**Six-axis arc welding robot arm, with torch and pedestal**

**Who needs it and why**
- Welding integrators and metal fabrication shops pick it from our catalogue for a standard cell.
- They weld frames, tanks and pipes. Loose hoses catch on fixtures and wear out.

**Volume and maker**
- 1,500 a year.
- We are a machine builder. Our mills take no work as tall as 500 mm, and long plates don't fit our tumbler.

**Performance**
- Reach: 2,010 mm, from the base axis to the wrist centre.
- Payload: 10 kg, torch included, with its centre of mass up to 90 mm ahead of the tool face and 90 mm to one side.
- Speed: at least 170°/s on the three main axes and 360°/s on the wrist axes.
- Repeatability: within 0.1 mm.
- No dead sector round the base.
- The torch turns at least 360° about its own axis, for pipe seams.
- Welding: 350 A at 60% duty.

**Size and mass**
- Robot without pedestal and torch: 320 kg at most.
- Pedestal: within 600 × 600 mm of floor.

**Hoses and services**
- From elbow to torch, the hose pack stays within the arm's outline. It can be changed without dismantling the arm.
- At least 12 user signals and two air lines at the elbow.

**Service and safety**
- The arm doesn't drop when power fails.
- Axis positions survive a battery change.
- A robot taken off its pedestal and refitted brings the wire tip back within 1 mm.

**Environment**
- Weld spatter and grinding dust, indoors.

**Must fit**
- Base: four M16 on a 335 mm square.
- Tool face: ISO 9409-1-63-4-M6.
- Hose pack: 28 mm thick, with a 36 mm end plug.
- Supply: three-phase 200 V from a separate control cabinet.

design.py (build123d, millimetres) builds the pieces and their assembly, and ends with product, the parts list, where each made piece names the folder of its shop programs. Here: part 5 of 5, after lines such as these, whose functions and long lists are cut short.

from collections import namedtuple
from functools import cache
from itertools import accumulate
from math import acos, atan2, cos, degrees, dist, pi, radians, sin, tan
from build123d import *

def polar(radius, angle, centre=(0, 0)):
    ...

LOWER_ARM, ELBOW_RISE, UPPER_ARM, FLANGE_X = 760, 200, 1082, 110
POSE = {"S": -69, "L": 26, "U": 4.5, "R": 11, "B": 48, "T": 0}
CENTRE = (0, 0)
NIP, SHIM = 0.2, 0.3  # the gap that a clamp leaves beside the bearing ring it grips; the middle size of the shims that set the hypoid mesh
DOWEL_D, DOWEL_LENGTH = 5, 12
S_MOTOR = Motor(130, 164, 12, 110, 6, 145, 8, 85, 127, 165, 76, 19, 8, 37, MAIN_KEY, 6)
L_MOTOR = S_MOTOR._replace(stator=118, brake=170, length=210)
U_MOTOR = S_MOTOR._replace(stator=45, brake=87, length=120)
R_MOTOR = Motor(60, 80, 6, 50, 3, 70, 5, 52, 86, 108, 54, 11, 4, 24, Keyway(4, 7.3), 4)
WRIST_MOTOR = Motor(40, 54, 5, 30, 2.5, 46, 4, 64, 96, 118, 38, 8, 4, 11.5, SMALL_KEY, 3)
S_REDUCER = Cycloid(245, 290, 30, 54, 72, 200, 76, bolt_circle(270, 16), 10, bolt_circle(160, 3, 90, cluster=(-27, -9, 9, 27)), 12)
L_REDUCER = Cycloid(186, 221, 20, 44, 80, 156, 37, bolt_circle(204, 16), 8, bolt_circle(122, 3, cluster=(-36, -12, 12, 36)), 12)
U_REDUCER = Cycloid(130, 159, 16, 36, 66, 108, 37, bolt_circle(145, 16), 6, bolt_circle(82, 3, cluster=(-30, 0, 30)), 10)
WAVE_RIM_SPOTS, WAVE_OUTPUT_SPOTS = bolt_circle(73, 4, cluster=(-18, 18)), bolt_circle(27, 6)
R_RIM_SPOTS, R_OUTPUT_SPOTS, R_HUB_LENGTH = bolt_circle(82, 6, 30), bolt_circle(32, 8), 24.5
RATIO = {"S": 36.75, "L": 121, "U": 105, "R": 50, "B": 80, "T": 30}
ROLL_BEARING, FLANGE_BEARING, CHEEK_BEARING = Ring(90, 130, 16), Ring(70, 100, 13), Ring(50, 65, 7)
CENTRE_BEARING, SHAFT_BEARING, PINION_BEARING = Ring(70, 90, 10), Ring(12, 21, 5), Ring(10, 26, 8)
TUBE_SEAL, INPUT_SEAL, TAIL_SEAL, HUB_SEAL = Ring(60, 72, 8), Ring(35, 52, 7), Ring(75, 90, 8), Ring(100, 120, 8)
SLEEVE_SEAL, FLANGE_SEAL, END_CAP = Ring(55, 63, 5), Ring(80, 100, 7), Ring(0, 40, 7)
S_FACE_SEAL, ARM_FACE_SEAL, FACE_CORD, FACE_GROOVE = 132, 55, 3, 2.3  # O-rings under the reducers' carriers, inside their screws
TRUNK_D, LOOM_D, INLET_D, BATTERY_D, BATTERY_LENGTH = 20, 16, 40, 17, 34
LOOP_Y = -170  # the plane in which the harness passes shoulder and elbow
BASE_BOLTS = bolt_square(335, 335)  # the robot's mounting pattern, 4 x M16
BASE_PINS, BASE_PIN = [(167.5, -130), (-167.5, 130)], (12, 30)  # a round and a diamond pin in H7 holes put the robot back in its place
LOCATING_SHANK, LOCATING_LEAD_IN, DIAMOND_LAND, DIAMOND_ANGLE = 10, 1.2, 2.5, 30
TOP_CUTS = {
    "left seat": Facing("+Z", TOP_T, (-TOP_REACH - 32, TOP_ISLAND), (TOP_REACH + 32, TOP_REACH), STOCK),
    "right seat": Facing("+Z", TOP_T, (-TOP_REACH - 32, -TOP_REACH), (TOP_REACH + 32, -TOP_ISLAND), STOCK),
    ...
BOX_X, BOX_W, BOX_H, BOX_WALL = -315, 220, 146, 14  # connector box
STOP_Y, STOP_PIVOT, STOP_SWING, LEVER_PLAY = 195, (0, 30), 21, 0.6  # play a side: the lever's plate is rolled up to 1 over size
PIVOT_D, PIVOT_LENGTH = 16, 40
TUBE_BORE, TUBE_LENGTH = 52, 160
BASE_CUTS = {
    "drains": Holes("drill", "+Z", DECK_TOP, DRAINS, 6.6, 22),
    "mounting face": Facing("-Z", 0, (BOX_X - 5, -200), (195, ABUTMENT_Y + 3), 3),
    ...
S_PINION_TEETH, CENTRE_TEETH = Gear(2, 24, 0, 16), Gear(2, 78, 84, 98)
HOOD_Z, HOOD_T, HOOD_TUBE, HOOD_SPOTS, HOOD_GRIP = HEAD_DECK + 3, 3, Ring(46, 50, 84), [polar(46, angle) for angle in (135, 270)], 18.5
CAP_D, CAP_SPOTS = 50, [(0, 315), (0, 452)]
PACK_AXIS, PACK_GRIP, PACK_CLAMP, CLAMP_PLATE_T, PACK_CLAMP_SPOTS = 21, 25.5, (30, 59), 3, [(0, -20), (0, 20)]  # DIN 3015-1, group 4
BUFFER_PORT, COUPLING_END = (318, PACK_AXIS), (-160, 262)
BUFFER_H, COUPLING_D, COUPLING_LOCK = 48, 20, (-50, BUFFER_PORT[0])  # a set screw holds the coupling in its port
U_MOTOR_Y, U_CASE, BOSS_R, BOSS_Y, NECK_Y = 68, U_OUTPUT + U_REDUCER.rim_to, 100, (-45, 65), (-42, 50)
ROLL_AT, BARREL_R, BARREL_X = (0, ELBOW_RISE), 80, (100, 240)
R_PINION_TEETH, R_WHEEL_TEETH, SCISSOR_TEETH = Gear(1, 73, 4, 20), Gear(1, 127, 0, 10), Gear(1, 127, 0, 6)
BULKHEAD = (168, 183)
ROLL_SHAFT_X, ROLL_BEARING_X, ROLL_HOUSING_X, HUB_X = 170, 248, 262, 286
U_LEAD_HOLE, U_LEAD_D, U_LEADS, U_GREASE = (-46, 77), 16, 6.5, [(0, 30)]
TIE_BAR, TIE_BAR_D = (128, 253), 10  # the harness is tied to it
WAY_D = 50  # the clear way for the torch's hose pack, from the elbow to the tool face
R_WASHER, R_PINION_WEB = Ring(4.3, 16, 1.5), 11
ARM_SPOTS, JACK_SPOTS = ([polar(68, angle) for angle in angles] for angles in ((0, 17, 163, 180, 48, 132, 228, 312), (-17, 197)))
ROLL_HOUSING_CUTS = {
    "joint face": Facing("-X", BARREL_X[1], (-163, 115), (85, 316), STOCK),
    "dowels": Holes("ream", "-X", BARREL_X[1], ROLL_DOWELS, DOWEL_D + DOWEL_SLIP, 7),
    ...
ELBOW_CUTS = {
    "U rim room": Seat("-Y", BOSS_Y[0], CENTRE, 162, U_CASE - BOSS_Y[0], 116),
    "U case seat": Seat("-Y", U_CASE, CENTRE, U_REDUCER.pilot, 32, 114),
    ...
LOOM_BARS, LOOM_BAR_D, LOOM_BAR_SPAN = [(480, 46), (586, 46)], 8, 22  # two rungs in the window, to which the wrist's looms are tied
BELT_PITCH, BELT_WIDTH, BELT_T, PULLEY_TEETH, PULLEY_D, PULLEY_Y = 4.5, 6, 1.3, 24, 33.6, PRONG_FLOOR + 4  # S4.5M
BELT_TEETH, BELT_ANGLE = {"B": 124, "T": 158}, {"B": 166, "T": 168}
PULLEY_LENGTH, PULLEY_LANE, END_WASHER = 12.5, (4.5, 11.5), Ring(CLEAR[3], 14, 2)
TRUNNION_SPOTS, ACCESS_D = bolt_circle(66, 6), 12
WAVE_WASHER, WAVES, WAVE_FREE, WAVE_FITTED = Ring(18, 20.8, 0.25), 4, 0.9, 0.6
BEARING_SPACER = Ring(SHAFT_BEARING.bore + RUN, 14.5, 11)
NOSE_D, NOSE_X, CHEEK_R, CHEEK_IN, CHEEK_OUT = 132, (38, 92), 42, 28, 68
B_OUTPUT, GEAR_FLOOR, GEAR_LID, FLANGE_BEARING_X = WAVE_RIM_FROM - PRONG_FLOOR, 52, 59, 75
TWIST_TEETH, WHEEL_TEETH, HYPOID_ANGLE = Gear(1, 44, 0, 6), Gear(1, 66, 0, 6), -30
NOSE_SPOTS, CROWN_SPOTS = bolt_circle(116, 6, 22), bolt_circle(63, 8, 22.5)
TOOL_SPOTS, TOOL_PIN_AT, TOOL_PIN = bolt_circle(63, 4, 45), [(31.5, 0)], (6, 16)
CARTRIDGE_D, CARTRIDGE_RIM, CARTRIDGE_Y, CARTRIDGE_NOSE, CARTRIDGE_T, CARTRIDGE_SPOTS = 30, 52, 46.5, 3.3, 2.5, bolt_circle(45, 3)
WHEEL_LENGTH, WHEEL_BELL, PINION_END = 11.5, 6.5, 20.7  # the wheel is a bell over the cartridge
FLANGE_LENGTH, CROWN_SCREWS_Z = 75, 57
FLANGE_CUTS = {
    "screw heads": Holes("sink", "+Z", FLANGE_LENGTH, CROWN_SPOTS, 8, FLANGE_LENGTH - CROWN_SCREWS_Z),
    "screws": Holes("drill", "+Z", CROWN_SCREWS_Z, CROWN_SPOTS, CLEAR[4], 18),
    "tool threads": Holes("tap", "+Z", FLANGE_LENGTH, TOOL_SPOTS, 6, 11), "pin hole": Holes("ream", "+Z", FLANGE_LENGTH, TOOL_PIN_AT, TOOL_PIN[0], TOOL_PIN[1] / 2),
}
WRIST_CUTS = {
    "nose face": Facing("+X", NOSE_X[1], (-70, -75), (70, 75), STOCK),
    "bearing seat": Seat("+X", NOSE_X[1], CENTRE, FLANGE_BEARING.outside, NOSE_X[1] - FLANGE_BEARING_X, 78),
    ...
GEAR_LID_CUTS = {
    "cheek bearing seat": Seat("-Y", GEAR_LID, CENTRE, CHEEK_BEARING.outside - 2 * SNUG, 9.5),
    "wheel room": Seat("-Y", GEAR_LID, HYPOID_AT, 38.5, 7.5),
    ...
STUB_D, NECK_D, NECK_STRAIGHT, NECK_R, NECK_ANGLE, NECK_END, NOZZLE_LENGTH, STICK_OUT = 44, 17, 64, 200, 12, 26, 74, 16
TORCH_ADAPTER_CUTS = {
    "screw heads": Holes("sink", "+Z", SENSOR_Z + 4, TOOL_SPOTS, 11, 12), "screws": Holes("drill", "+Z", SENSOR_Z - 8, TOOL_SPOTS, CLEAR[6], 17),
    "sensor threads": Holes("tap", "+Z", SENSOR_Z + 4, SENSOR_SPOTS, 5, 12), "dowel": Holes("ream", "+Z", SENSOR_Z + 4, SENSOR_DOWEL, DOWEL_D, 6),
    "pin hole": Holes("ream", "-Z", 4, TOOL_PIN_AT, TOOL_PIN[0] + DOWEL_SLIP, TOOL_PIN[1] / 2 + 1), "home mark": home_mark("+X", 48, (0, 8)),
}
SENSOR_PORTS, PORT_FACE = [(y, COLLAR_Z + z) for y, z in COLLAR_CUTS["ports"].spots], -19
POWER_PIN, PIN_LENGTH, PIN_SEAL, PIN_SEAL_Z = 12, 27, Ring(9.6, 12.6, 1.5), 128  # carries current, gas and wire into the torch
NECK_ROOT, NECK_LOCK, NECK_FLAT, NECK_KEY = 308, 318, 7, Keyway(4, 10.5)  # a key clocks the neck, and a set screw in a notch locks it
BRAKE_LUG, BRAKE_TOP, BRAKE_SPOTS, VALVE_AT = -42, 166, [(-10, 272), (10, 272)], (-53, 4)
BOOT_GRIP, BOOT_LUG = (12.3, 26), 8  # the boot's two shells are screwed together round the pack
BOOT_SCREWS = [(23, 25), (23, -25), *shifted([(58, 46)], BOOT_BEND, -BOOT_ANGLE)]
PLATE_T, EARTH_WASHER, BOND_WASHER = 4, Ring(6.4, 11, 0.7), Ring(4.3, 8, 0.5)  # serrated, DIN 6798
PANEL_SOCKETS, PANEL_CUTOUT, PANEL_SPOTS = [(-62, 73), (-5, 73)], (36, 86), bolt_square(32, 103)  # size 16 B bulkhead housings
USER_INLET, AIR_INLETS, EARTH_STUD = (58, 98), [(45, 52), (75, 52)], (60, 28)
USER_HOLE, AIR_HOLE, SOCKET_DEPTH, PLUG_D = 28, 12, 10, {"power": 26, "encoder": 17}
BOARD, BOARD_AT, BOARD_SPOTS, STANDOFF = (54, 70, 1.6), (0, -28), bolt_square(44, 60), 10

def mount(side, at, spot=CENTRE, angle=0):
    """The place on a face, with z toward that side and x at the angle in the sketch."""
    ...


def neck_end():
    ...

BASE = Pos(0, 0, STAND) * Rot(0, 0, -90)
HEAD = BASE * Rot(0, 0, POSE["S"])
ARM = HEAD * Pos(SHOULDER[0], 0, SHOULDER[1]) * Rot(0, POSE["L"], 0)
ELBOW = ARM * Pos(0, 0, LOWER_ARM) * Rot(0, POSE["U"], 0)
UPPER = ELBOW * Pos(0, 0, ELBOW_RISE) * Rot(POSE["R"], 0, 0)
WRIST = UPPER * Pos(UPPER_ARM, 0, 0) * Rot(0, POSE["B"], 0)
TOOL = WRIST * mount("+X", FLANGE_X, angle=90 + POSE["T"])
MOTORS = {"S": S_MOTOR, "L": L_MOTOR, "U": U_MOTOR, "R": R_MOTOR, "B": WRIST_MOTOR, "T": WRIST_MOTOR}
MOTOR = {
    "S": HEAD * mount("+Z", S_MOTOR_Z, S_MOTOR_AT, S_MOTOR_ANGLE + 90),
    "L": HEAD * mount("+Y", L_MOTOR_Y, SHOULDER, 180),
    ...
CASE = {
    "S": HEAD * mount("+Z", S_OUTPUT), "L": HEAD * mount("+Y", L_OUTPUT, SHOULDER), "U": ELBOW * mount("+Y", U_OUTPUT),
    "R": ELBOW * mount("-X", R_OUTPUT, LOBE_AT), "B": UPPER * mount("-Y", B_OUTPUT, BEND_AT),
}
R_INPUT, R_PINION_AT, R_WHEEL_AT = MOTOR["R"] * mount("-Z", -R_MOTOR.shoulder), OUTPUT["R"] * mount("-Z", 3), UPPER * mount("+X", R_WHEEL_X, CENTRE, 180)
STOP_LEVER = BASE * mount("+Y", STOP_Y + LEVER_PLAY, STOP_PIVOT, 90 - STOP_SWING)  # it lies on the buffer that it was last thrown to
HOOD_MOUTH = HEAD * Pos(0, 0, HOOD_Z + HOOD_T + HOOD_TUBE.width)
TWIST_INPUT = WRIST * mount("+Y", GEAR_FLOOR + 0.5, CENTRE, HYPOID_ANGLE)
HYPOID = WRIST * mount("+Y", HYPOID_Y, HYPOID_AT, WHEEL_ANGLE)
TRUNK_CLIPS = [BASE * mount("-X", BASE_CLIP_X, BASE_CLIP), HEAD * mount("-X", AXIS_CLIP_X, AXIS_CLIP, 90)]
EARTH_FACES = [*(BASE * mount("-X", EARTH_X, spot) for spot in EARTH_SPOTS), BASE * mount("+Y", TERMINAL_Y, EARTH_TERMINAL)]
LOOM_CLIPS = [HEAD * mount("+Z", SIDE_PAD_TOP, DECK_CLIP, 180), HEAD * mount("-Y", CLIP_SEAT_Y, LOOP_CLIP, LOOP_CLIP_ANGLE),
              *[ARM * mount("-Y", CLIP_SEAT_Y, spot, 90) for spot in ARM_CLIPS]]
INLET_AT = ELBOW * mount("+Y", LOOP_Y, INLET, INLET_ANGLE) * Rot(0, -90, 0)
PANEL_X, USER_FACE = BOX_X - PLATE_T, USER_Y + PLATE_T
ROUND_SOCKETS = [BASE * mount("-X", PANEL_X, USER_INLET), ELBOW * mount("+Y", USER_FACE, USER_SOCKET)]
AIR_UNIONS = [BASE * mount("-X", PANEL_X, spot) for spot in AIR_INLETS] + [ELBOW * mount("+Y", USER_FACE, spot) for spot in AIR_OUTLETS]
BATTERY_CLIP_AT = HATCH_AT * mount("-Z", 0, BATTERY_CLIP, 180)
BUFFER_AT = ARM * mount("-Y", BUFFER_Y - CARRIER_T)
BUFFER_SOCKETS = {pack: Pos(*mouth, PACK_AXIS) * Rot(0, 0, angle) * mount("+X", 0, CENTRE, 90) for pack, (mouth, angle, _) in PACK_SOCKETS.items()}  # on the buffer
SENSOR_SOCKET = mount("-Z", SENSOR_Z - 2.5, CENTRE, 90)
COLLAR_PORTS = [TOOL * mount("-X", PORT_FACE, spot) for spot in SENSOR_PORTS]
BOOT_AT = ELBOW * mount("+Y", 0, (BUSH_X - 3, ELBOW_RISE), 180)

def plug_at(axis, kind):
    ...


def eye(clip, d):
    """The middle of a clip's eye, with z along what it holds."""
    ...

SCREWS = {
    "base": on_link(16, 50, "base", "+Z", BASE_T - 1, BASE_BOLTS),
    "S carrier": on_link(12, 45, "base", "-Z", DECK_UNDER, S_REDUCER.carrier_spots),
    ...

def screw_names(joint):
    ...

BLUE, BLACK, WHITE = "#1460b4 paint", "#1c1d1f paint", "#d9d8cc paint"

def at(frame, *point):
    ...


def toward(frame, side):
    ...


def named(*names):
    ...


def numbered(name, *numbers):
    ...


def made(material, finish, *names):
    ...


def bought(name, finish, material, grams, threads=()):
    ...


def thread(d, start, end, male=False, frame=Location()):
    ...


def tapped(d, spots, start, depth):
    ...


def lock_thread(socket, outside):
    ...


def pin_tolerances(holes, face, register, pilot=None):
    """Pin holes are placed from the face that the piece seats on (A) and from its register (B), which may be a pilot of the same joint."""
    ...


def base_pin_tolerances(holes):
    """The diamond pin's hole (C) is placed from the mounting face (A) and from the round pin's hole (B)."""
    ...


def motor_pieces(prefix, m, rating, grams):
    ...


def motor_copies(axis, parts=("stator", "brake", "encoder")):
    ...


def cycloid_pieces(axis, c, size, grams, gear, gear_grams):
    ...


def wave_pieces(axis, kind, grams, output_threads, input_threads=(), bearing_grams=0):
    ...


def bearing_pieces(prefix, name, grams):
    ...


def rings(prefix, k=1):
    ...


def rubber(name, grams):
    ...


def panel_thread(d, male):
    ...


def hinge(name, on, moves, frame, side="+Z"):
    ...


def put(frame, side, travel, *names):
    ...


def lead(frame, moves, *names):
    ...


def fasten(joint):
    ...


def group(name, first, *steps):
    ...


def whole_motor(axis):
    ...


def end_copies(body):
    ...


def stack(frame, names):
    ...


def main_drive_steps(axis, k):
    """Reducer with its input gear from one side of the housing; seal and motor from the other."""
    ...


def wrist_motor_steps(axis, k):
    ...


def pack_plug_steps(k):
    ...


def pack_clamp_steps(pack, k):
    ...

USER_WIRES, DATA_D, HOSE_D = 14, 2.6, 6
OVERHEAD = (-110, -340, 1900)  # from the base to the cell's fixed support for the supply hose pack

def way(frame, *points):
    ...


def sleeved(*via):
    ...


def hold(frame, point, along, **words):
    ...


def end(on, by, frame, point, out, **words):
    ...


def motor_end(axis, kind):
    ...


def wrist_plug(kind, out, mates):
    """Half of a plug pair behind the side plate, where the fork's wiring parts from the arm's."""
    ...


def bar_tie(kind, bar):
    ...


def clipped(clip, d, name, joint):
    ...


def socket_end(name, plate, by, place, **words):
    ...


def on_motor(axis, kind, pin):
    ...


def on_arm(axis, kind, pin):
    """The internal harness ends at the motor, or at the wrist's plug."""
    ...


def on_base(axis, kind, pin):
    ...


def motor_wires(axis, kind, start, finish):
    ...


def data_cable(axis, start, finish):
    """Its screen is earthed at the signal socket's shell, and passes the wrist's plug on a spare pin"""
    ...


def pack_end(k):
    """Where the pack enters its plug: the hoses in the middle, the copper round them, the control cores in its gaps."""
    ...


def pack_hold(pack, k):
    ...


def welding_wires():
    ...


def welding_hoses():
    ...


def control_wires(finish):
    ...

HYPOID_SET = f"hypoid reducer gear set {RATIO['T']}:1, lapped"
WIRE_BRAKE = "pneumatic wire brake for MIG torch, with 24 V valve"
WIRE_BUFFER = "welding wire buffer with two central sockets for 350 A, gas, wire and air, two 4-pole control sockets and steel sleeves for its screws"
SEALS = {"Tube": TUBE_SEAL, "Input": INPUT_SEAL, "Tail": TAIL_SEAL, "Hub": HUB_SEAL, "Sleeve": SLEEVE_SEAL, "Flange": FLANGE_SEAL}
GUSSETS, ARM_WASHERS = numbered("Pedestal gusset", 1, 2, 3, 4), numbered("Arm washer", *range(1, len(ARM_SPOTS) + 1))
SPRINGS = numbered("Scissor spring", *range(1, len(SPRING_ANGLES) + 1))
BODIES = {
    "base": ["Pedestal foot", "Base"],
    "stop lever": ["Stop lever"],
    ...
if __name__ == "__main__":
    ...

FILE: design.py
    PRESSED = [
        ("Base pin", "Pedestal top"), ("Diamond pin", "Pedestal top"),
        ("Centre tube", "Base"), ("Tube seal", "Turning head"), ("Input seal-1", "Turning head"), ("Input seal-2", "Elbow housing"),
        ("Tail seal", "Elbow housing"), ("Hub seal", "Roll retainer"), ("Sleeve seal", "Wrist body"), ("Flange seal", "Nose ring"),
        ("End cap", "Wrist body"), ("Guide bush", "Elbow cover"), ("Twist wheel", "Hypoid pinion"),
        ("Dowel-3", "Roll hub"), ("Dowel-4", "Upper arm"), ("Dowel-5", "Torch adapter"), ("Tool pin", "Tool flange"),
        ("Cheek bearing outer ring", "Gear lid"), ("Flange liner", "Tool flange"), ("Hood grommet", "Hood tube"),
        ("Centre bearing inner ring", "S centre gear"), ("Lead grommet", "Elbow housing"), ("Sensor boot", "Shock sensor"),
        *[(f"Standoff-{k}", "Battery plate") for k in (1, 2, 3, 4)],  # self-clinching, drawn without their serrated heads
        *[(f"{name}-{k}", seat) for k in (1, 2) for name, seat in (
            ("Tube liner", "Centre tube"), ("Dowel", "Elbow housing"), ("Lid dowel", "Wrist body"),
            ("Shaft bearing inner ring", "Twist shaft"), ("Pinion bearing inner ring", "Hypoid pinion"))],
    ]
    product = {
        "name": "Six-axis arc welding robot, 2010 mm reach",
        "yearly": 1500,
        "pieces": {
            **made("mild steel S235", WHITE, "Pedestal foot", "Pedestal column", "Pedestal gusset", "Pedestal top"),
            **made("cast iron", BLUE, "Base", "Turning head"),
            # These castings are solution treated and aged to T6 before machining.
            **made("aluminium A356", BLUE, "Lower arm", "Elbow housing", "Elbow cover", "Roll housing", "Upper arm", "Fork",
                   "Left fork cover", "Right fork cover", "Wrist body"),
            **made("aluminium 6061-T6", BLUE, "Gear lid", "Nose ring"),
            **made("steel C45", BLUE, "Roll retainer"),
            **made("aluminium 6061-T6", "aluminium", "Guide tube", "Torch adapter", "Torch collar"),
            **made("aluminium 5052-H32", BLUE, "Side plate", "User plate"),
            **made("mild steel S235", BLUE, "Connector plate", "Battery plate"),
            **made("structural steel S355", "#d9a018 paint", "Transport bracket"),
            **made("mild steel S235", "zinc steel", "Motor plate", "Zero mark", "Stop buffer"),
            **made("structural steel S355", "zinc steel", "L load plate", "U load plate"),
            **made("wear steel 450 HB", "zinc steel", "Stop lever"),
            **made("steel C45", "blackened steel", "Stop dog"),
            **made("mild steel S235", BLACK, "Hood flange", "Hood tube", "Buffer carrier"),
            **made("steel DC01", "steel", "Crown shim"),
            **made("steel C45", "steel", "Centre tube", "Roll hub", "Trunnion", "Pinion cartridge"),
            **made("alloy steel 42CrMo4", "steel", "S pinion", "R pinion", "R wheel", "Scissor wheel", "Roll shaft", "Twist shaft", "Twist wheel", "Tool flange"),
            **made("spring steel", "steel", "Scissor spring"),
            **made("acetal (POM)", "black plastic", "Guide bush"),
            **made("FR4", "green", "Battery board"),
            **motor_pieces("S", S_MOTOR, "1.3 kW 8.3 N m 10.7 A, to 4000 rpm,", 9000),
            **motor_pieces("L", L_MOTOR, "1.8 kW 11.5 N m 15 A, to 4000 rpm,", 11000),
            **motor_pieces("U", U_MOTOR, "850 W 5.4 N m 6.9 A, to 4000 rpm,", 7000),
            **motor_pieces("R", R_MOTOR, "200 W 0.64 N m 1.6 A, to 6000 rpm,", 1400),
            **motor_pieces("Wrist", WRIST_MOTOR, "150 W 0.48 N m 1.6 A, to 6000 rpm,", 800),
            **cycloid_pieces("S", S_REDUCER, "size 155, hollow, for 4000 N m of tilting moment,", 28000, "centre gear", 2400),
            **cycloid_pieces("L", L_REDUCER, "RV-125N", 13900, "input gear", 370),
            **cycloid_pieces("U", U_REDUCER, "RV-42N", 6300, "input gear", 390),
            **wave_pieces("R", "size 20, cup type unit with crossed roller bearing, 25 N m rated, 56 peak, to 6500 rpm", (560, 290, 130), tapped(6, R_OUTPUT_SPOTS, 0, 9)),
            **wave_pieces("B", "size 17, sealed, with crossed roller bearing and an input shaft in two bearings", (420, 210, 120),
                          tapped(5, WAVE_OUTPUT_SPOTS, 0, 10), tapped(3, [CENTRE], PULLEY_Y + B_OUTPUT + 11.5, -9.5), 6),
            "Hypoid pinion": bought(HYPOID_SET, "steel", "steel", 25, tapped(3, [CENTRE], PINION_END, -9.5)),
            "Crown wheel": bought(HYPOID_SET, "steel", "steel", 440, tapped(4, CROWN_SPOTS, 0, -11)),
            **bearing_pieces("Roll", "crossed roller bearing 90 x 130 x 16", 750),
            **bearing_pieces("Flange", "crossed roller bearing 70 x 100 x 13", 350),
            **bearing_pieces("Centre", "ball bearing 6814 70 x 90 x 10", 135),
            **bearing_pieces("Cheek", "ball bearing 6810-2RS 50 x 65 x 7", 52),
            **bearing_pieces("Shaft", "ball bearing 6801-2RS C3 12 x 21 x 5", 6),
            "Bearing spacer": bought("bearing spacer sleeve {:g} x {} x {}, ends ground".format(*BEARING_SPACER), "steel", "steel", 4),
            "Wave washer": {**bought("wave spring washer for ball bearings {} x {} x {}".format(*WAVE_WASHER), "steel", "spring steel", 0.2), "flexible": True},
            **bearing_pieces("Pinion", "angular contact ball bearing 7000A 10 x 26 x 8, matched for preload", 19),
            "Pulley": bought(f"timing pulley S4.5M, {PULLEY_TEETH} teeth, two flanges, bore 8 with keyway", "aluminium", "aluminium 6061-T6", 21),
            **{f"{name} seal": rubber(f"radial shaft seal NBR {s.bore} x {s.outside} x {s.width}", s.outside // 4) for name, s in SEALS.items()},
            **{f"{axis} belt": bought(f"toothed belt S4.5M, {BELT_WIDTH} wide, {teeth * BELT_PITCH:g} long", "black rubber", "rubber CR", teeth // 16)
               for axis, teeth in BELT_TEETH.items()},
            "End cap": rubber(f"sealing end cap NBR {END_CAP.outside} x {END_CAP.width}", 11),
            "Core cap": rubber(f"rubber blanking cap {CAP_D}", 9),
            "Key hole cap": rubber(f"rubber blanking cap {ACCESS_D}", 1),
            "Inlet grommet": rubber(f"split rubber grommet {LOOM_D} x {INLET_D}", 6),
            "Lead grommet": rubber(f"split rubber grommet {U_LEADS} x {U_LEAD_D}", 2),
            "Hood grommet": rubber(f"split rubber grommet {HOOD_GRIP} x {HOOD_TUBE.bore}", 20),
            "Tube liner": rubber(f"rubber edge grommet {TUBE_BORE - 8} x {TUBE_BORE}", 8),
            "Flange liner": rubber(f"split rubber edge grommet {WAY_D - 6} x {WAY_D}", 6),  # comes out while a hose pack is threaded
            "Harness clip": bought(f"rubber-lined P-clip DIN 3016 {TRUNK_D}", "zinc steel", "steel", 16),
            "Loom clip": bought(f"rubber-lined P-clip DIN 3016 {LOOM_D}", "zinc steel", "steel", 24),
            "Battery clip": bought(f"rubber-lined P-clip DIN 3016 {BATTERY_D}", "zinc steel", "steel", 14),
            "Battery": bought("lithium battery 3.6 V ER17330 with PTC protection and lead", "purple plastic", "steel", 16),
            "Panel socket": bought("heavy-duty bulkhead socket size 16 B, 40 poles, 500 V 16 A, with lever", "grey paint", "aluminium A380", 190),
            "User socket": bought("round bulkhead socket M28, 16 poles", "black plastic", "PBT-GF30", 30, panel_thread(USER_HOLE, True)),
            "Socket nut": bought("lock nut M28 x 1", "nickel", "brass C360", 9, panel_thread(USER_HOLE, False)),
            "Air union": bought("push-in bulkhead union M12 for 6 mm hose", "nickel", "brass C360", 14, panel_thread(AIR_HOLE, True)),
            "Union nut": bought("lock nut M12 x 1", "nickel", "brass C360", 4, panel_thread(AIR_HOLE, False)),
            "Power plug": bought("angled motor plug, 6 poles, 250 V 20 A", BLACK, "aluminium A380", 80),
            "Encoder plug": bought("angled encoder plug M12, 8 poles", BLACK, "aluminium A380", 30),
            "Wire buffer": bought(WIRE_BUFFER, "black plastic", "PA6", 600,
                                  tapped(6, [COUPLING_LOCK], BUFFER_H, -17) + [lock_thread(socket, BUFFER_H - PACK_AXIS) for socket in BUFFER_SOCKETS.values()]),
            "Buffer sleeve": bought(WIRE_BUFFER, "zinc steel", "steel", 3),
            "Buffer washer": {"bought": "ISO7089 M6"},
            "Pack clamp": bought("half of a block clamp DIN 3015-1 group 4, smooth bore for hose", "black plastic", "PA6", 16),
            "Clamp plate": bought("cover plate DIN 3015-1 group 4", "zinc steel", "steel", 38),
            "Pack plug": bought("central plug for MIG hose pack, 350 A lamella pin, air nipple and 4 control pins", "black plastic", "PA6-GF30", 110),
            "Plug O-ring": {"bought": f"ORING {PIN_SEAL.bore}x{PIN_SEAL.width}", "material": "rubber NBR"},
            "Buffer coupling": bought("control plug for the wire buffer, 4 poles, 24 V", "#c8202c plastic", "PA6", 120),
            "Shock sensor": bought("torch shock sensor 24 V with insulated 350 A central socket and wire brake ports", "#8e8d92 paint", "aluminium 6061-T6", 850,
                                   [thread(5, (PORT_FACE, *spot), (PORT_FACE + 8, *spot)) for spot in SENSOR_PORTS] + [lock_thread(SENSOR_SOCKET, 48)]),
            "Torch O-ring": {"bought": f"ORING {PIN_SEAL.bore}x{PIN_SEAL.width}", "material": "rubber NBR"},
            "Hose pack boot": bought("split branch boot for torch hose pack, shell with brass inserts", "black plastic", "PA6", 85, tapped(4, BOOT_SCREWS, 0, -BOOT_LUG)),
            "Boot cap": bought("split branch boot for torch hose pack, plain shell", "black plastic", "PA6", 80),
            "Sensor boot": rubber("rubber boot for shock sensor", 70),
            "Torch body": bought("robot MIG torch body 350 A, brass core, keyed steel shank", "#26282b plastic", "PA6-GF30", 620, [
                thread(6, (0, 22, NECK_LOCK), (0, NECK_D / 2, NECK_LOCK)), *(thread(4, (-31, *spot), (BRAKE_LUG + 23, *spot)) for spot in BRAKE_SPOTS)]),
            "Hose fitting": bought("long push-in fitting M5 for 4 mm hose", "black plastic", "brass C360", 8, [thread(5, (0, 0, 0), (0, 0, -6), True)]),
            "Lead gland": bought("long cable gland M5 for 3 mm cable", "black plastic", "brass C360", 8, [thread(5, (0, 0, 0), (0, 0, -6), True)]),
            "Wire brake": bought(WIRE_BRAKE, "aluminium", "aluminium 6061-T6", 270, tapped(8, [VALVE_AT], BRAKE_TOP, 10)),
            "Brake valve": bought(WIRE_BRAKE, "black plastic", "steel", 30, [thread(8, (*VALVE_AT, BRAKE_TOP), (*VALVE_AT, BRAKE_TOP + 8), True)]),
            "Torch neck": bought(f"MIG swan neck {NECK_ANGLE} degrees, insulated, keyed", "black plastic", "copper", 220,
                                 [thread(6, (0, 0, 24), (0, 0, 12), frame=neck_end()), thread(NECK_D, (0, 0, 24), (0, 0, -3), True, neck_end())]),
            "Contact tip": bought("contact tip M6 for 1.2 mm wire", "copper", "copper", 20, [thread(6, (0, 0, 24), (0, 0, 14), True)]),
            "Gas nozzle": bought("conical gas nozzle 13 mm", "#a08a68 paint", "copper", 90, [thread(NECK_D, (0, 0, 0), (0, 0, 24))]),
            "Standoff": {"bought": f"STANDOFF M3x{STANDOFF}"},
            "Dowel": {"bought": f"ISO2338 {DOWEL_D}x{DOWEL_LENGTH}"},
            "Lid dowel": {"bought": "ISO2338 3x10"},
            "Key": bought("parallel key DIN 6885 3 x 3 x 8", "steel", "steel C45", 0.5),
            "Earth washer": bought("serrated lock washer DIN 6798 A 6.4", "zinc steel", "spring steel", 0.3),
            "Bond washer": bought("serrated lock washer DIN 6798 A 4.3", "zinc steel", "spring steel", 0.1),
            "Arm washer": {"bought": "ISO7089 M8"},
            "Base pin": bought(f"hardened locating pin, round head {BASE_PIN[0]} e6, shank {LOCATING_SHANK} s6", "steel", "steel", 22),
            "Diamond pin": bought(f"hardened locating pin, diamond head {BASE_PIN[0]} e6, shank {LOCATING_SHANK} s6", "steel", "steel", 18),
            "Tool pin": {"bought": "ISO2338 {}x{}".format(*TOOL_PIN)},
            "Deck O-ring": {"bought": f"ORING {S_FACE_SEAL}x{FACE_CORD}", "material": "rubber NBR"},
            "Arm O-ring": {"bought": f"ORING {ARM_FACE_SEAL}x{FACE_CORD}", "material": "rubber NBR"},
            "Grease plug": {"bought": "ISO4026 M16x16", "finish": "blackened steel"},
            "Pivot screw": bought(f"shoulder screw ISO 7379 {PIVOT_D} x {PIVOT_LENGTH}", "blackened steel", "steel", 115, [thread(12, (0, 0, 0), (0, 0, -18), True)]),
            "End screw": {"bought": "ISO10642 M3x10", "finish": "blackened steel"},
            "End washer": bought(f"countersunk shaft end washer {END_WASHER.outside} x {END_WASHER.width}", "zinc steel", "steel", 2),
            "R input washer": bought(f"wide washer {R_WASHER.bore} x {R_WASHER.outside} x {R_WASHER.width}", "zinc steel", "steel", 2),
            **{f"{name} shim": bought(f"shim washer for a {bore} bore, {SHIM} thick", "steel", "spring steel", 0.6)
               for name, bore in (("Pinion", PINION_BEARING.outside), ("Mesh", CARTRIDGE_D))},
            "Pinion washer": bought("washer DIN 440 M6", "zinc steel", "steel", 5),
            "Set screw": {"bought": "ISO4026 M6x16", "finish": "blackened steel"},
            # Class 12.9, set with thread locker; those that close a grease room with thread sealant
            **{f"Screw M{s.d}x{s.length}": {"bought": f"ISO4762 M{s.d}x{s.length}", "finish": "blackened steel"} for s in SCREWS.values()},
        },
        "bodies": {body: named(*names) + [name for joint, s in SCREWS.items() if s.body == body for name in screw_names(joint)]
                   for body, names in BODIES.items()},
        "joins": [
            # Motor flanges, gear lids and covers are screwed down on liquid gasket, which is listed as no join
            # MAG fillet welds
            *[[*named(piece, flange), "weld"] for piece in ("Pedestal column", *GUSSETS) for flange in ("Pedestal foot", "Pedestal top")],
            *[[gusset, "Pedestal column-1", "weld"] for gusset in GUSSETS],
            ["Hood tube-1", "Hood flange-1", "weld"],
            *[[*named(*pair), "press"] for pair in PRESSED],
            # A motor plug is pushed home and then held by its own coupling nut
            *[[f"{plug} plug-{k}", f"{axis} {part}-1", "press"] for k, axis in enumerate("SLU", 1) for plug, part in (("Power", "brake"), ("Encoder", "encoder"))],
            ["Guide tube-1", "Fork-1", "glue"],
            *[[f"{cap}-{k}", f"{wall}-1", "snap"] for k in (1, 2) for cap, wall in (("Core cap", "Lower arm"), ("Key hole cap", "Fork"))],
            ["Inlet grommet-1", "Elbow housing-1", "snap"],
            *[[*named(*pair), "clamp"] for pair in (("Battery clip", "Battery"), ("Torch collar", "Shock sensor"), ("Torch collar", "Torch body"))],
        ],
        "joints": [
            hinge("S", "base", "head", HEAD), hinge("L", "head", "lower arm", ARM, "+Y"), hinge("U", "lower arm", "elbow", ELBOW, "+Y"),
            hinge("R", "elbow", "upper arm", UPPER, "+X"), hinge("B", "upper arm", "wrist", WRIST, "+Y"), hinge("T", "wrist", "flange", TOOL),
            *[hinge(body, on, body, frame, side) for body, on, frame, side in (
                ("S centre gear", "head", CASE["S"], "+Z"), ("S rotor", "head", MOTOR["S"], "+Z"), ("L rotor", "head", MOTOR["L"], "+Z"),
                ("U rotor", "elbow", MOTOR["U"], "+Z"), ("R output", "elbow", CASE["R"], "-Z"), ("R rotor", "elbow", MOTOR["R"], "-Z"),
                ("B input", "upper arm", CASE["B"], "-Z"), ("B rotor", "upper arm", MOTOR["B"], "+Z"), ("T pinion", "wrist", HYPOID, "+Z"),
                ("T input", "wrist", TWIST_INPUT, "+Z"), ("T rotor", "upper arm", MOTOR["T"], "-Z"))],
            {**hinge("S stop", "base", "stop lever", STOP_LEVER), "range": [-2 * STOP_SWING, 0]},
        ],
        "stops": [{"joint": "S stop", "at": angle, "between": ["Stop lever-1", f"Stop buffer-{k}"]} for k, angle in enumerate((0, -2 * STOP_SWING), 1)],
        "followers": [{"joint": "S stop", "between": named("Stop lever", "Stop dog"), "pushed": True}],
        "couples": [
            {"follows": "S centre gear", "drive": "S", "ratio": -RATIO["S"], "between": named("S centre gear", "S reducer carrier"), "unit": True},
            {"follows": "S rotor", "drive": "S centre gear", "ratio": -CENTRE_TEETH.teeth / S_PINION_TEETH.teeth, "between": named("S pinion", "S centre gear")},
            {"follows": "L rotor", "drive": "L", "ratio": RATIO["L"], "between": named("L input gear", "L reducer carrier"), "unit": True},
            {"follows": "U rotor", "drive": "U", "ratio": -RATIO["U"], "between": named("U input gear", "U reducer carrier"), "unit": True},
            {"follows": "R output", "drive": "R", "ratio": -R_WHEEL_TEETH.teeth / R_PINION_TEETH.teeth, "between": named("R pinion", "R wheel")},
            {"follows": "R rotor", "drive": "R output", "ratio": -RATIO["R"], "between": named("R wave generator", "R flexspline"), "unit": True},
            {"follows": "B input", "drive": "B", "ratio": -RATIO["B"], "between": named("B wave generator", "B flexspline"), "unit": True},
            {"follows": "B rotor", "drive": "B input", "between": numbered("Pulley", 1, 3), "belt": "B belt-1"},
            # The hypoid pair is bought lapped together and set with shims; it has no case of its own and its teeth aren't drawn
            {"follows": "T pinion", "drive": "T", "ratio": RATIO["T"], "between": named("Hypoid pinion", "Crown wheel"), "unit": True},
            {"follows": "T input", "drive": "T pinion", "ratio": -WHEEL_TEETH.teeth / TWIST_TEETH.teeth, "between": named("Twist shaft", "Twist wheel")},
            # The twist shaft lies on the B axis, so the T motor also turns when B does; this couple shows T's share only
            {"follows": "T rotor", "drive": "T input", "between": numbered("Pulley", 2, 4), "belt": "T belt-1"},
        ],
        # N m and degrees a second at the joint: the motor's torque through its gearing, or less where the gearing bears less.
        # S could turn at 197, but works at 170: a safety-rated limit cuts its motor within 20 ms of passing 175
        "drives": [{"joint": axis, "by": motor_copies(axis, ("stator", "rotor")), "rated": rated, "peak": peak, "speed": speed, "brake": True,
                    **({"with": "B"} if axis == "T" else {})}
                   for axis, rated, peak, speed in (("S", 790, 2200, 170), ("L", 1100, 2750, 190), ("U", 410, 1020, 210),
                                                    ("R", 31, 65, 410), ("B", 26, 56, 410), ("T", 12, 24, 610))],
        "tools": [{"on": "Tool flange-1", "at": at(TOOL), "payload_kg": 10}],
        # The controller stands in its own cabinet; its stop button drops the drives' contactors and lets the brakes close.
        #   200 V PWM, one servo amplifier an axis, 42 A peak on L: power socket, pins 1-4 of each axis, to its motor
        #   24 V, 0.4 A from each axis' brake relay: power socket, pins 5-6 of each axis, to its brake
        #   5 V, 0.12 A an axis from the servo board, with a screened data pair: signal socket to each encoder
        #   3.6 V, 0.15 mA from the battery through the battery board to each encoder
        #   24 V, 1 A a wire for the user's valves and sensors, and two air lines: from the base to the elbow
        #   Welding current, gas, wire and the shock sensor's contact come from the welder by the hose pack.
        "harnesses": [
            {"name": "Internal harness", "after": "Dowel-4",
             "ends": {
                 **{name: socket_end(f"Panel socket-{k}", "Connector plate", "heavy-duty 40", BASE * mount("-X", PANEL_X, spot), amps=16, keyed="coding pins")
                    for k, (name, spot) in enumerate(zip(("signal", "power"), PANEL_SOCKETS), 1)},
                 **{f"user {k}": socket_end(f"User socket-{k}", plate, "M23 16", place)
                    for k, (plate, place) in enumerate(zip(("Connector plate", "User plate"), ROUND_SOCKETS), 1)},
                 **{f"air {k}": end(f"Air union-{k}", "fitting", place, (0, 0, -SOCKET_DEPTH), "-Z") for k, place in enumerate(AIR_UNIONS, 1)},
                 **{f"{axis} {kind}": motor_end(axis, kind) for axis in "SLUR" for kind in PLUG_D},
                 **{f"wrist {kind}": wrist_plug(kind, "-X", f"Wrist {kind} harness.wrist {kind}") for kind in PLUG_D},
                 **{name: end(screw, "ring M6", face, (0, 0, EARTH_WASHER.width), "-Y", row=toward(face, "+Z"))
                    for name, screw, face in zip(("earth", "frame"), screw_names("earth"), EARTH_FACES)},
                 "bond": end(screw_names("bond")[0], "ring M4", BASE, (BOX_X + BOND_WASHER.width, *EARTH_STUD), "-Y", row=toward(BASE, "+X")),
                 "backup": {"board": "Battery board-1", "ref": "J3"}},
             "holds": {
                 **{name: clipped(clip, TRUNK_D, f"Harness clip-{k}", f"{name} clip") for k, (name, clip) in enumerate(zip(("base", "axis"), TRUNK_CLIPS), 1)},
                 **{name: clipped(LOOM_CLIPS[k], LOOM_D, f"Loom clip-{k + 1}", joint) for k, (name, joint) in enumerate((
                     ("deck", "deck clip"), ("shoulder", "loop clip"), ("arm foot", "arm clips"), ("arm head", "arm clips")))},
                 "hood": hold(HOOD_MOUTH, (0, 0, -3), "+Z", by="Hood grommet-1", after="Hood grommet-1"),
                 "box": hold(BASE, (-190, 0, 57), "+X"),
                 "crest": hold(HEAD, (-42, 0, 452), "-X"),
                 "motors": hold(HEAD, (-92, 42, 420), (0, 1, -0.4)),
                 "inlet": hold(INLET_AT, (0, 0, -3), "+Z", by="Inlet grommet-1", after="Inlet grommet-1"),
                 "R motor": hold(ELBOW, (TIE_BAR[0], -80, TIE_BAR[1] - 13), "+Y"),
                 "barrel": hold(ELBOW, (TIE_BAR[0], -45, TIE_BAR[1] - 13), "+Y", tie="Elbow housing-1"),
                 "roof": hold(ELBOW, (TIE_BAR[0], 8, TIE_BAR[1] - 13), "+Y", tie="Elbow housing-1"),
                 "side": hold(ELBOW, (138, 42, 210), (0.4, 0.1, -1)),
                 "neck": hold(ELBOW, (148, -8, 120), "-Z"),
                 "U grommet": hold(ELBOW, (U_LEAD_HOLE[0], U_MOTOR_Y - 6, U_LEAD_HOLE[1]), "+Y", by="Lead grommet-1", after="Lead grommet-1"),
                 "U motor": hold(ELBOW, (-58, 102, 80), (-0.6, 0.8, 0)),
                 **{f"{kind} tie": bar_tie(kind, LOOM_BARS[0]) for kind in PLUG_D}},
             "runs": [
                 *[sleeved(name, length, "box") for name, length in (("signal", 145), ("power", 125), ("user 1", 150), ("backup", 110))],
                 ["air 1", 135, "box"], ["air 2", 150, "box"], ["earth", 145, "box"], ["frame", 130, "box"], ["bond", 150, "box"], sleeved("box", 88, "base"),
                 # Through S the wires lie loose and greased, so that each twists by itself; base, centre tube and hood shut them in.
                 ["base", 609, *way(BASE, (-95, 107, 57), (0, 110, 55), (50, 50, 55), (10, 5, 90), (0, 0, 200)), "hood"],
                 sleeved("hood", 31, "axis", 75, "crest", 80, "motors", 70, "S power"),
                 sleeved("motors", 90, "S encoder"),
                 sleeved("motors", 285, *way(HEAD, (-92, 110, 410), (-50, 165, 420), (25, 170, 424)), "L power"),
                 sleeved("motors", 345, *way(HEAD, (-96, 115, 402), (-45, 185, 410), (50, 205, 428)), "L encoder"),
                 sleeved("crest", 315, *way(HEAD, (-100, -30, 425), (-112, -88, 345), (-90, -140, 310)), "deck", 123, *way(HEAD, (30, -164, 308)), "shoulder"),
                 {"via": ["shoulder", 435, *way(HEAD, (150, LOOP_Y, 365), (195, LOOP_Y, 435), (190, LOOP_Y, 550)), "arm foot"], "cover": "grey sleeve"},
                 sleeved("arm foot", 356, "arm head", 440, *way(ARM, (-10, LOOP_Y, 780)), "inlet"),
                 sleeved("inlet", 160, *way(ELBOW, (146, -168, 205), (140, -140, 238)), "R motor", 36, "barrel"),
                 ["R motor", 85, *way(ELBOW, (120, -58, 237), (104, -44, 216)), "R power"],
                 ["R motor", 100, *way(ELBOW, (116, -60, 240), (92, -56, 229), (74, -53, 214)), "R encoder"],
                 sleeved("barrel", 54, "roof", 56, "side", 118, *way(ELBOW, (148, 24, 162)), "neck", 120, *way(ELBOW, (140, -10, 70)), "user 2"),
                 ["neck", 105, *way(ELBOW, (162, -10, 85)), "air 3"], ["neck", 165, *way(ELBOW, (138, -22, 60), (124, -8, 29)), "air 4"],
                 sleeved("neck", 270, *way(ELBOW, (144, 6, 84), (120, 27, 72), (80, 30, 74), (-10, 30, 76)), "U grommet", 45, "U motor"),
                 sleeved("U motor", 75, *way(ELBOW, (-84, 130, 68)), "U power"), sleeved("U motor", 110, *way(ELBOW, (-66, 155, 70)), "U encoder"),
                 # Two thin looms wind round the guide tube as R turns.
                 *[sleeved("side", length, *way(ELBOW, (168, *polar(31, angle - 10, ROLL_AT))), *way(UPPER, (285, *polar(31, angle)), (400, *polar(40, bow))),
                           f"{kind} tie", 50, f"wrist {kind}") for kind, length, angle, bow in (("power", 380, -14, -35), ("encoder", 375, 7, 34))]],
             "wires": [
                 *[wire for axis in MOTORS for kind in PLUG_D for wire in motor_wires(axis, kind, on_base, on_arm)],
                 *[[f"USER{pin}", f"user 1.{pin}", f"user 2.{pin}", "AWG24 violet PTFE flex", 1] for pin in range(1, USER_WIRES + 1)],
                 ["PE", "power.40", "earth.1", "2.5 mm2 green-yellow PTFE flex 600 V"],  # on the socket's leading earth contact
                 ["PE", "frame.1", "bond.1", "2.5 mm2 green-yellow PTFE flex 600 V"]],
             "cables": [*[data_cable(axis, on_base, on_arm) for axis in MOTORS],
                        *[{"kind": "black PU hose 6x4", "d": HOSE_D, "from": f"air {k}", "to": f"air {k + 2}"} for k in (1, 2)]]},
            *[{"name": f"Wrist {kind} harness", "after": "B belt-1",
               "ends": {f"wrist {kind}": wrist_plug(kind, "+X", f"Internal harness.wrist {kind}"), **{f"{axis} {kind}": motor_end(axis, kind) for axis in "BT"}},
               "holds": {"tie": bar_tie(kind, LOOM_BARS[1]), "fork": hold(UPPER, (716, y, 43), (1, -0.2, 0.3))},
               "runs": [sleeved(f"wrist {kind}", 46, "tie", to_fork, *way(UPPER, (650, 20 + y, 28 - y)), "fork"), ["fork", to_t, f"T {kind}"],
                        sleeved("fork", to_b, *way(UPPER, (760, -54, z), (800, -57, z + 4), (818, -25, z + 14)), f"B {kind}")],
               "wires": [wire for axis in "BT" for wire in motor_wires(axis, kind, on_arm, on_motor)],
               "cables": [data_cable(axis, on_arm, on_motor) for axis in "BT" if kind == "encoder"]}
              for kind, y, z, to_fork, to_t, to_b in (("power", 7, 52, 150, 55, 200), ("encoder", -7, 46, 152, 65, 220))],
            {"name": "Battery lead", "after": screw_names("battery clip")[0],
             "ends": {"cell": end("Battery", "lead", eye(BATTERY_CLIP_AT, BATTERY_D), (0, 0, BATTERY_LENGTH / 2), "+Z"),
                      "board": {"board": "Battery board-1", "ref": "J1"}},
             "runs": [{"via": ["cell", 115, "board"], "cover": "twisted"}],
             "wires": [["CELL_A", "cell.1", "board.1", "AWG26 red", 0.001], ["BAT-", "cell.2", "board.2", "AWG26 black", 0.001]]},
            {"name": "Wire brake hose",
             "ends": {"sensor": end("Hose fitting", "fitting", COLLAR_PORTS[0], (0, 0, 30), "+Z"), "brake": end("Wire brake", "fitting", TOOL, (-82, 0, 212), "-X")},
             "runs": [["sensor", 160, *way(TOOL, (-95, 0, 126), (-126, 0, 170)), "brake"]],
             "cables": [{"kind": "green PU hose 4x2.5", "d": 4, "from": "sensor", "to": "brake"}]},
            {"name": "Wire brake lead",
             "ends": {"sensor": end("Lead gland", "lead", COLLAR_PORTS[1], (0, 0, 30), "+Z"), "brake": end("Wire brake", "lead", TOOL, (-82, -12, 204), "-X")},
             "runs": [["sensor", 130, *way(TOOL, (-85, -6, 140), (-108, -10, 175)), "brake"]],
             "cables": [{"kind": "2x0.14 cable", "d": 3.2, "from": "sensor", "to": "brake",
                         "cores": [["VALVE+", "1", "1", "brown", 0.1], ["VALVE-", "2", "2", "blue", 0.1]]}]},
            # The pack is pushed through the arm until its plug stands out of the adapter, and is plugged into the loose shock sensor there.
            # The boot then grips it, and the control wires branch off there; from it to the torch the pack twists, and bows between the prongs.
            {"name": "Torch hose pack", "after": "@adapter",
             "ends": {"in": pack_end(2), "out": pack_end(1), "control": end("Wire buffer", "M12 4", BUFFER_AT, (17, 473, 34), "+Y")},
             "holds": {"boot": hold(BOOT_AT, (sum(BOOT_GRIP) / 2, 0, 0), "+X", by="Hose pack boot-1", after=screw_names("boot")[-1]), "clamp": pack_hold("torch", 1)},
             "runs": [sleeved("out", 1144, *way(WRIST, (30, 0, 0)), *way(UPPER, (1060, 0, 10), (990, 0, 14), (890, 0, 4), (790, 0, 0), (600, 0, 0)),
                              "boot", 780, *way(ELBOW, (-80, 0, 155), (-160, -8, 119), (-225, -50, 82), (-240, -150, 20)), *way(ARM, (-100, -250, 700)),
                              "clamp", 44, "in"),
                      sleeved("boot", 826, *way(BOOT_AT, (125, 3, 0)), *way(ELBOW, (-189, -10, 201), (-229, -110, 115)), *way(ARM, (-50, -240, 745)), "control")],
             "wires": welding_wires() + control_wires("out"), "cables": welding_hoses()},

            # This pack hangs from a support that stands still, with the slack for all of S and L; the control wires tail out at its clamp.
            # The cell's spring balancer, which pulls that slack up past the elbow, is left out
            {"name": "Supply hose pack", "after": "@pack plug 3",
             "ends": {"in": {"by": "open", "at": at(BASE, *OVERHEAD), "out": toward(BASE, "-Z")},
                      "out": pack_end(3),
                      "control": end("Wire buffer", "M17 4", BUFFER_AT, (*polar(22, 215, COUPLING_END), BUFFER_PORT[1]), polar(1, 215), drawn="Buffer coupling-1")},
             "holds": {"clamp": pack_hold("supply", 2)},
             "runs": [sleeved("out", 62, "clamp", 1980, *way(ARM, (-120, -242, 125), (-270, -262, 70), (-390, -280, 120), (-390, -285, 260), (-330, -280, 500)), "in"),
                      {"via": ["clamp", 310, *way(BUFFER_AT, (-52, 248, 44), (-95, 240, 48), (-150, 200, 42), (-215, 200, 34)), "control"], "cover": "conduit 6"}],
             "wires": welding_wires() + control_wires("in"), "cables": welding_hoses()},
        ],
        "order": [
            {"put": ["Pedestal foot-1"]}, put(BASE, "+Z", 50, "Pedestal column"), put(BASE, "+Z", 480, *GUSSETS), put(BASE, "+Z", 50, "Pedestal top"),
            put(BASE, "+Z", 30, "Base pin", "Diamond pin"),
            group("turning unit", ["Turning head"], put(BASE, "-Z", 120, "Tube seal"),
                  group("S reducer", ["S reducer case", "S reducer carrier", "S centre gear"], {"put": ["S O-ring-1"], "in_place": "opened"},
                        put(BASE, "+Z", 20, *rings("Centre"))),
                  put(BASE, "-Z", 120, "@S reducer"), fasten("S case"), put(BASE, "-Z", 40, "Stop dog"), fasten("dog"),
                  group("base", ["Base"], put(BASE, "+Z", 30, "Deck O-ring"), put(BASE, "-Y", 30, "Grease plug"), put(BASE, "+Z", 40, *numbered("Stop buffer", 1, 2)),
                        fasten("stop buffer 1"), fasten("stop buffer 2"), put(BASE, "+Y", 40, "Stop lever", "Earth washer-3"),
                        put(BASE, "+Y", 70, "Pivot screw"), fasten("earth terminal")),
                  put(BASE, "-Z", 60, "@base"), fasten("S carrier"), put(BASE, "-Z", 300, "Centre tube"),
                  put(BASE, "-Z", 140, "Tube liner-1"), put(BASE, "+Z", 30, "Tube liner-2"),
                  group("hood", ["Hood flange"], put(HEAD, "+Z", 20, "Hood tube")), lead(HEAD, [(0, 0, 15), (-220, 0, 0)], "@hood"), fasten("hood")),
            put(BASE, "+Z", 60, "@turning unit"),
            *[lead(BASE, [(0, 0, 60), (*spot, 0)], name) for name, spot in zip(screw_names("base"), BASE_BOLTS)],
            group("S motor", whole_motor("S"), put(BASE, "-Z", 60, "S pinion"), put(BASE, "-Z", 20, "Pinion washer"), fasten("S pinion")),
            put(BASE, "+Z", 450, "@S motor"), fasten("S motor"), fasten("S grease"),
            *main_drive_steps("L", 2),
            group("lower arm", ["Lower arm"], put(ARM, "+Y", 60, *numbered("Zero mark", 1, 2), *numbered("Core cap", 1, 2)), fasten("zero marks"),
                  put(ARM, "+Y", 20, *numbered("Arm O-ring", 1, 2)), fasten("L outlet"), fasten("U outlet")),
            put(ARM, "-Y", 180, "@lower arm"), put(ARM, "-Y", 100, "L load plate"), fasten("L carrier"),
            group("elbow", ["Elbow housing"], *main_drive_steps("U", 3),
                  put(ELBOW, "+X", 80, "Tail seal", *numbered("Dowel", 1, 2)),
                  group("R reducer", ["R reducer case", "R flexspline"]), put(ELBOW, "+X", 80, "@R reducer"), fasten("R case"),
                  put(ELBOW, "+X", 40, "R pinion"), fasten("R pinion"),
                  group("R motor", whole_motor("R"), *stack(R_INPUT, ["R wave generator", "R input washer"]), fasten("R input")),
                  put(ELBOW, "-X", 120, "@R motor"), fasten("R motor"),
                  group("roll shaft", ["Roll shaft"], put(UPPER, "-X", 80, "Scissor wheel"), put(UPPER, "-X", 80, *SPRINGS), put(UPPER, "-X", 80, "R wheel"), fasten("R wheel")),
                  put(ELBOW, "+X", 90, "@roll shaft"), put(ELBOW, "+X", 40, "Roll housing"), fasten("roll lid"), fasten("R grease"),
                  fasten("R outlet"), put(ELBOW, "+X", 40, *rings("Roll")),
                  put(ELBOW, "+X", 20, "Roll retainer"), fasten("roll ring"), put(ELBOW, "+X", 20, "Hub seal"),
                  put(ELBOW, "+X", 30, "Roll hub"), fasten("hub"), put(ELBOW, "+X", 20, "Dowel-3")),
            put(ELBOW, "+Y", 300, "@elbow"), put(ARM, "-Y", 100, "U load plate"), fasten("U carrier"),
            put(UPPER, "+X", 40, "Upper arm"),
            *[lead(UPPER, [(28, 0, 0), (0, 2 * y, 2 * z)], name) for name, (y, z) in zip(ARM_WASHERS + screw_names("upper arm"), 2 * ARM_SPOTS)],
            put(UPPER, "+X", 20, "Dowel-4"),
            # The internal harness is laid here; its clips and split grommets then close round it.
            put(BASE, "-X", 220, "Harness clip-1", *numbered("Earth washer", 1, 2)), fasten("base clip"), fasten("earth"),
            lead(HEAD, [(0, 0, 11), (-90, 0, 0)], "Hood grommet"), put(HEAD, "-X", 50, "Harness clip-2"), fasten("axis clip"), put(HEAD, "+Z", 60, "Loom clip-1"), fasten("deck clip"),
            put(HEAD, "-Y", 80, *numbered("Loom clip", 2, 3, 4)), fasten("loop clip"), fasten("arm clips"),
            put(INLET_AT, "+Z", 30, "Inlet grommet"), put(ELBOW, "+Y", 140, "Lead grommet"),
            put(UPPER, "+X", 30, "Fork"), fasten("fork"), put(UPPER, "+X", 230, *screw_names("fork top")),
            put(UPPER, "+X", 60, *numbered("Key hole cap", 1, 2)),
            group("wrist", ["Wrist body"], put(WRIST, "+X", 60, "Sleeve seal"),
                  group("flange", ["Tool flange"], put(TOOL, "-Z", 60, *rings("Flange")), put(TOOL, "-Z", 50, "Crown shim"),
                        put(TOOL, "-Z", 50, "Crown wheel"), fasten("crown wheel")),
                  put(WRIST, "+X", 70, "@flange"), put(WRIST, "+X", 30, "Nose ring"), fasten("nose ring"), put(WRIST, "+X", 30, "Flange seal"),
                  put(WRIST, "-X", 100, "Flange liner"), fasten("T grease"), fasten("T outlet"),
                  group("pinion", ["Hypoid pinion"], *[put(HYPOID, "+Z", 30, *rings("Pinion", k)) for k in (1, 2)],
                        *stack(HYPOID, ["Pinion shim", "Pinion cartridge", "Twist wheel", *end_copies("T pinion")])),
                  put(WRIST, "+Y", 40, "Mesh shim"), put(WRIST, "+Y", 60, "@pinion"), fasten("cartridge"),
                  put(WRIST, "+Y", 20, *numbered("Lid dowel", 1, 2)), put(WRIST, "+Y", 20, "Gear lid"), fasten("gear lid"),
                  put(WRIST, "+Y", 20, *rings("Cheek"))),
            put(WRIST, "+X", 140, "@wrist"),
            put(UPPER, "-Y", 70, "B reducer case", "B flexspline", "B wave generator", *rings("B input", 1), *rings("B input", 2)), fasten("B case"),
            put(UPPER, "+Y", 150, *screw_names("B output")), put(UPPER, "+Y", 60, "End cap"),
            group("trunnion", ["Twist shaft"], put(UPPER, "+Y", 40, *rings("Shaft", 1)),
                  *[put(UPPER, "+Y", 40, name) for name in ("Bearing spacer", "Trunnion", "Wave washer")],
                  put(UPPER, "+Y", 20, *rings("Shaft", 2)), put(TWIST_INPUT, "+X", 50, "Key")),
            put(UPPER, "+Y", 60, "@trunnion"), fasten("trunnion"),
            *[put(plug_at(axis, kind), "+Z", 14, f"{kind.title()} plug-{k}") for k, axis in enumerate("SLU", 1) for kind in PLUG_D],
            put(HEAD, "+Y", 220, "Transport bracket"), *[lead(HEAD, [(0, 0, 40), (0, 200, 0)], name) for name in screw_names("bracket")],
            *wrist_motor_steps("B", 1), *wrist_motor_steps("T", 2),
            group("user plate", ["User plate"], put(ELBOW, "+Y", 30, "User socket-2", *numbered("Air union", 3, 4)),
                  put(ELBOW, "-Y", 20, "Socket nut-2", *numbered("Union nut", 3, 4))),
            put(ELBOW, "+Y", 160, "@user plate"), fasten("user plate"),
            group("connector plate", ["Connector plate"], put(BASE, "-X", 30, *numbered("Panel socket", 1, 2), "User socket-1", *numbered("Air union", 1, 2)),
                  fasten("panel sockets"), put(BASE, "+X", 20, "Socket nut-1", *numbered("Union nut", 1, 2), "Bond washer"), fasten("bond")),
            put(BASE, "-X", 40, "@connector plate"), fasten("connector plate"),
            group("battery plate", ["Battery plate"], put(BASE, "+Z", 20, *numbered("Standoff", 1, 2, 3, 4)), put(BASE, "-Z", 20, "Battery board"), fasten("board"),
                  put(BASE, "-Z", 30, "Battery clip"), put(BASE, "+X", 70, "Battery"), fasten("battery clip")),
            put(BASE, "+Z", 50, "@battery plate"), fasten("battery plate"),
            put(UPPER, "-X", 700, "Guide tube"),
            group("elbow cover", ["Elbow cover"], put(ELBOW, "-X", 50, "Guide bush")), put(ELBOW, "-X", 60, "@elbow cover"), fasten("elbow cover"),
            put(UPPER, "+Y", 50, "Side plate", "Left fork cover"), fasten("side plate"), fasten("left cover"),
            put(UPPER, "-Y", 30, "Right fork cover"), fasten("right cover"), put(ARM, "-Y", 30, "Buffer carrier"), fasten("carrier"),
            put(ARM, "-Y", 30, "Wire buffer", *numbered("Buffer sleeve", 1, 2, 3, 4)), put(ARM, "-Y", 50, *numbered("Buffer washer", 1, 2, 3, 4)), fasten("buffer"),
            put(ARM, "-X", 30, "Buffer coupling"), put(ARM, "-Y", 40, "Set screw-2"),
            put(TOOL, "+Z", 20, "Tool pin"), group("adapter", ["Torch adapter"], put(TOOL, "+Z", 20, "Dowel-5")),
            put(TOOL, "+Z", 30, "@adapter"), fasten("torch adapter"),
            group("sensor", ["Shock sensor"], *pack_plug_steps(1)), put(TOOL, "+Z", 40, "@sensor"), fasten("shock sensor"),
            put(TOOL, "+Z", 60, "Sensor boot"), put(TOOL, "+Z", 40, "Torch collar"),
            group("torch", ["Torch body"], {"put": ["Torch O-ring-1"], "in_place": "opened"}), put(TOOL, "+Z", 60, "@torch"),
            fasten("sensor clamp"), fasten("torch clamp"), put(TOOL, "+Z", 60, "Torch neck"), put(TOOL, "+Y", 40, "Set screw-1"),
            group("wire brake", ["Wire brake"], put(TOOL, "-Z", 20, "Brake valve")), put(TOOL, "-X", 40, "@wire brake"),
            put(TOOL, "-X", 40, "Hose fitting", "Lead gland"), fasten("wire brake"),
            put(TOOL * neck_end(), "+Z", 20, "Contact tip"), put(TOOL * neck_end(), "+Z", 100, "Gas nozzle"),
            group("boot", ["Hose pack boot"], put(BOOT_AT, "+Z", 30, "Boot cap"), fasten("boot cap")), put(BOOT_AT, "+X", 30, "@boot"), fasten("boot"),
            *pack_plug_steps(2), *pack_clamp_steps("torch", 1), *pack_plug_steps(3), *pack_clamp_steps("supply", 2),
        ],
        "show": [
            {"move": dict(zip(POSE, angles)), "seconds": seconds, "steady": welding} for angles, seconds, welding in (
                ((6, -7, 9, -1, -3, -5), 0.7, True), ((13, -12, 15, -3, -5, -10), 0.7, True),
                ((42, -30, 5, -5, 25, -60), 0.8, False), ((67, -16, 18, -28, 9, -110), 0.7, False),
                ((56, 9, -15, -11, 31, 0), 1, True), ((46, -16, 17, 6, 9, 110), 1, True),
                ((20, -20, -5, 0, 25, 40), 0.7, False), ((0, 0, 0, 0, 0, 0), 0.7, False))
        ],
        "tolerances": {
            "Pedestal top": base_pin_tolerances(TOP_CUTS["pins"]), "Base": base_pin_tolerances(BASE_CUTS["pins"]),
            "Elbow housing": pin_tolerances(ELBOW_CUTS["dowels"], (BARREL_X[1], BARREL_R - 6, ELBOW_RISE), (BULKHEAD[1] - 4, TAIL_SEAL.outside / 2, ELBOW_RISE)),
            "Roll housing": pin_tolerances(ROLL_HOUSING_CUTS["dowels"], (BARREL_X[1], BARREL_R - 6, ELBOW_RISE), (ROLL_BEARING_X + 4, ROLL_BEARING.outside / 2, ELBOW_RISE)),
            "Wrist body": pin_tolerances(WRIST_CUTS["lid dowels"], (4 - CHEEK_R, GEAR_LID, 0), (-END_CAP.outside / 2, GEAR_FLOOR - 4, 0)),
            "Gear lid": pin_tolerances(GEAR_LID_CUTS["dowels"], (4 - CHEEK_R, GEAR_LID, 0), (-CHEEK_BEARING.outside / 2, GEAR_LID + 4, 0)),
            "Tool flange": pin_tolerances(FLANGE_CUTS["pin hole"], (0, WAY_D / 2 + 10, FLANGE_LENGTH), (0, WAY_D / 2, FLANGE_LENGTH - 2), "H7"),
            "Torch adapter": pin_tolerances(TORCH_ADAPTER_CUTS["pin hole"], (0, WAY_D / 2 + 10, 4), (0, WAY_D / 2, 2), "h7"),
        },
        "mounted": ["Pedestal foot-1"],
        "stands": False,
        "spec": {"grams": 280000 + 107000 + 4000,  # the robot, its pedestal and its welding gear
                 "volts": 200, "mates": [["Base-1", "holes 335"], ["Tool flange-1", "PCD 63"]],
                 "loads": [{"on": "Tool flange-1", "newtons": 100, "way": [0, 0, -1], "at": at(TOOL)}]},
    }
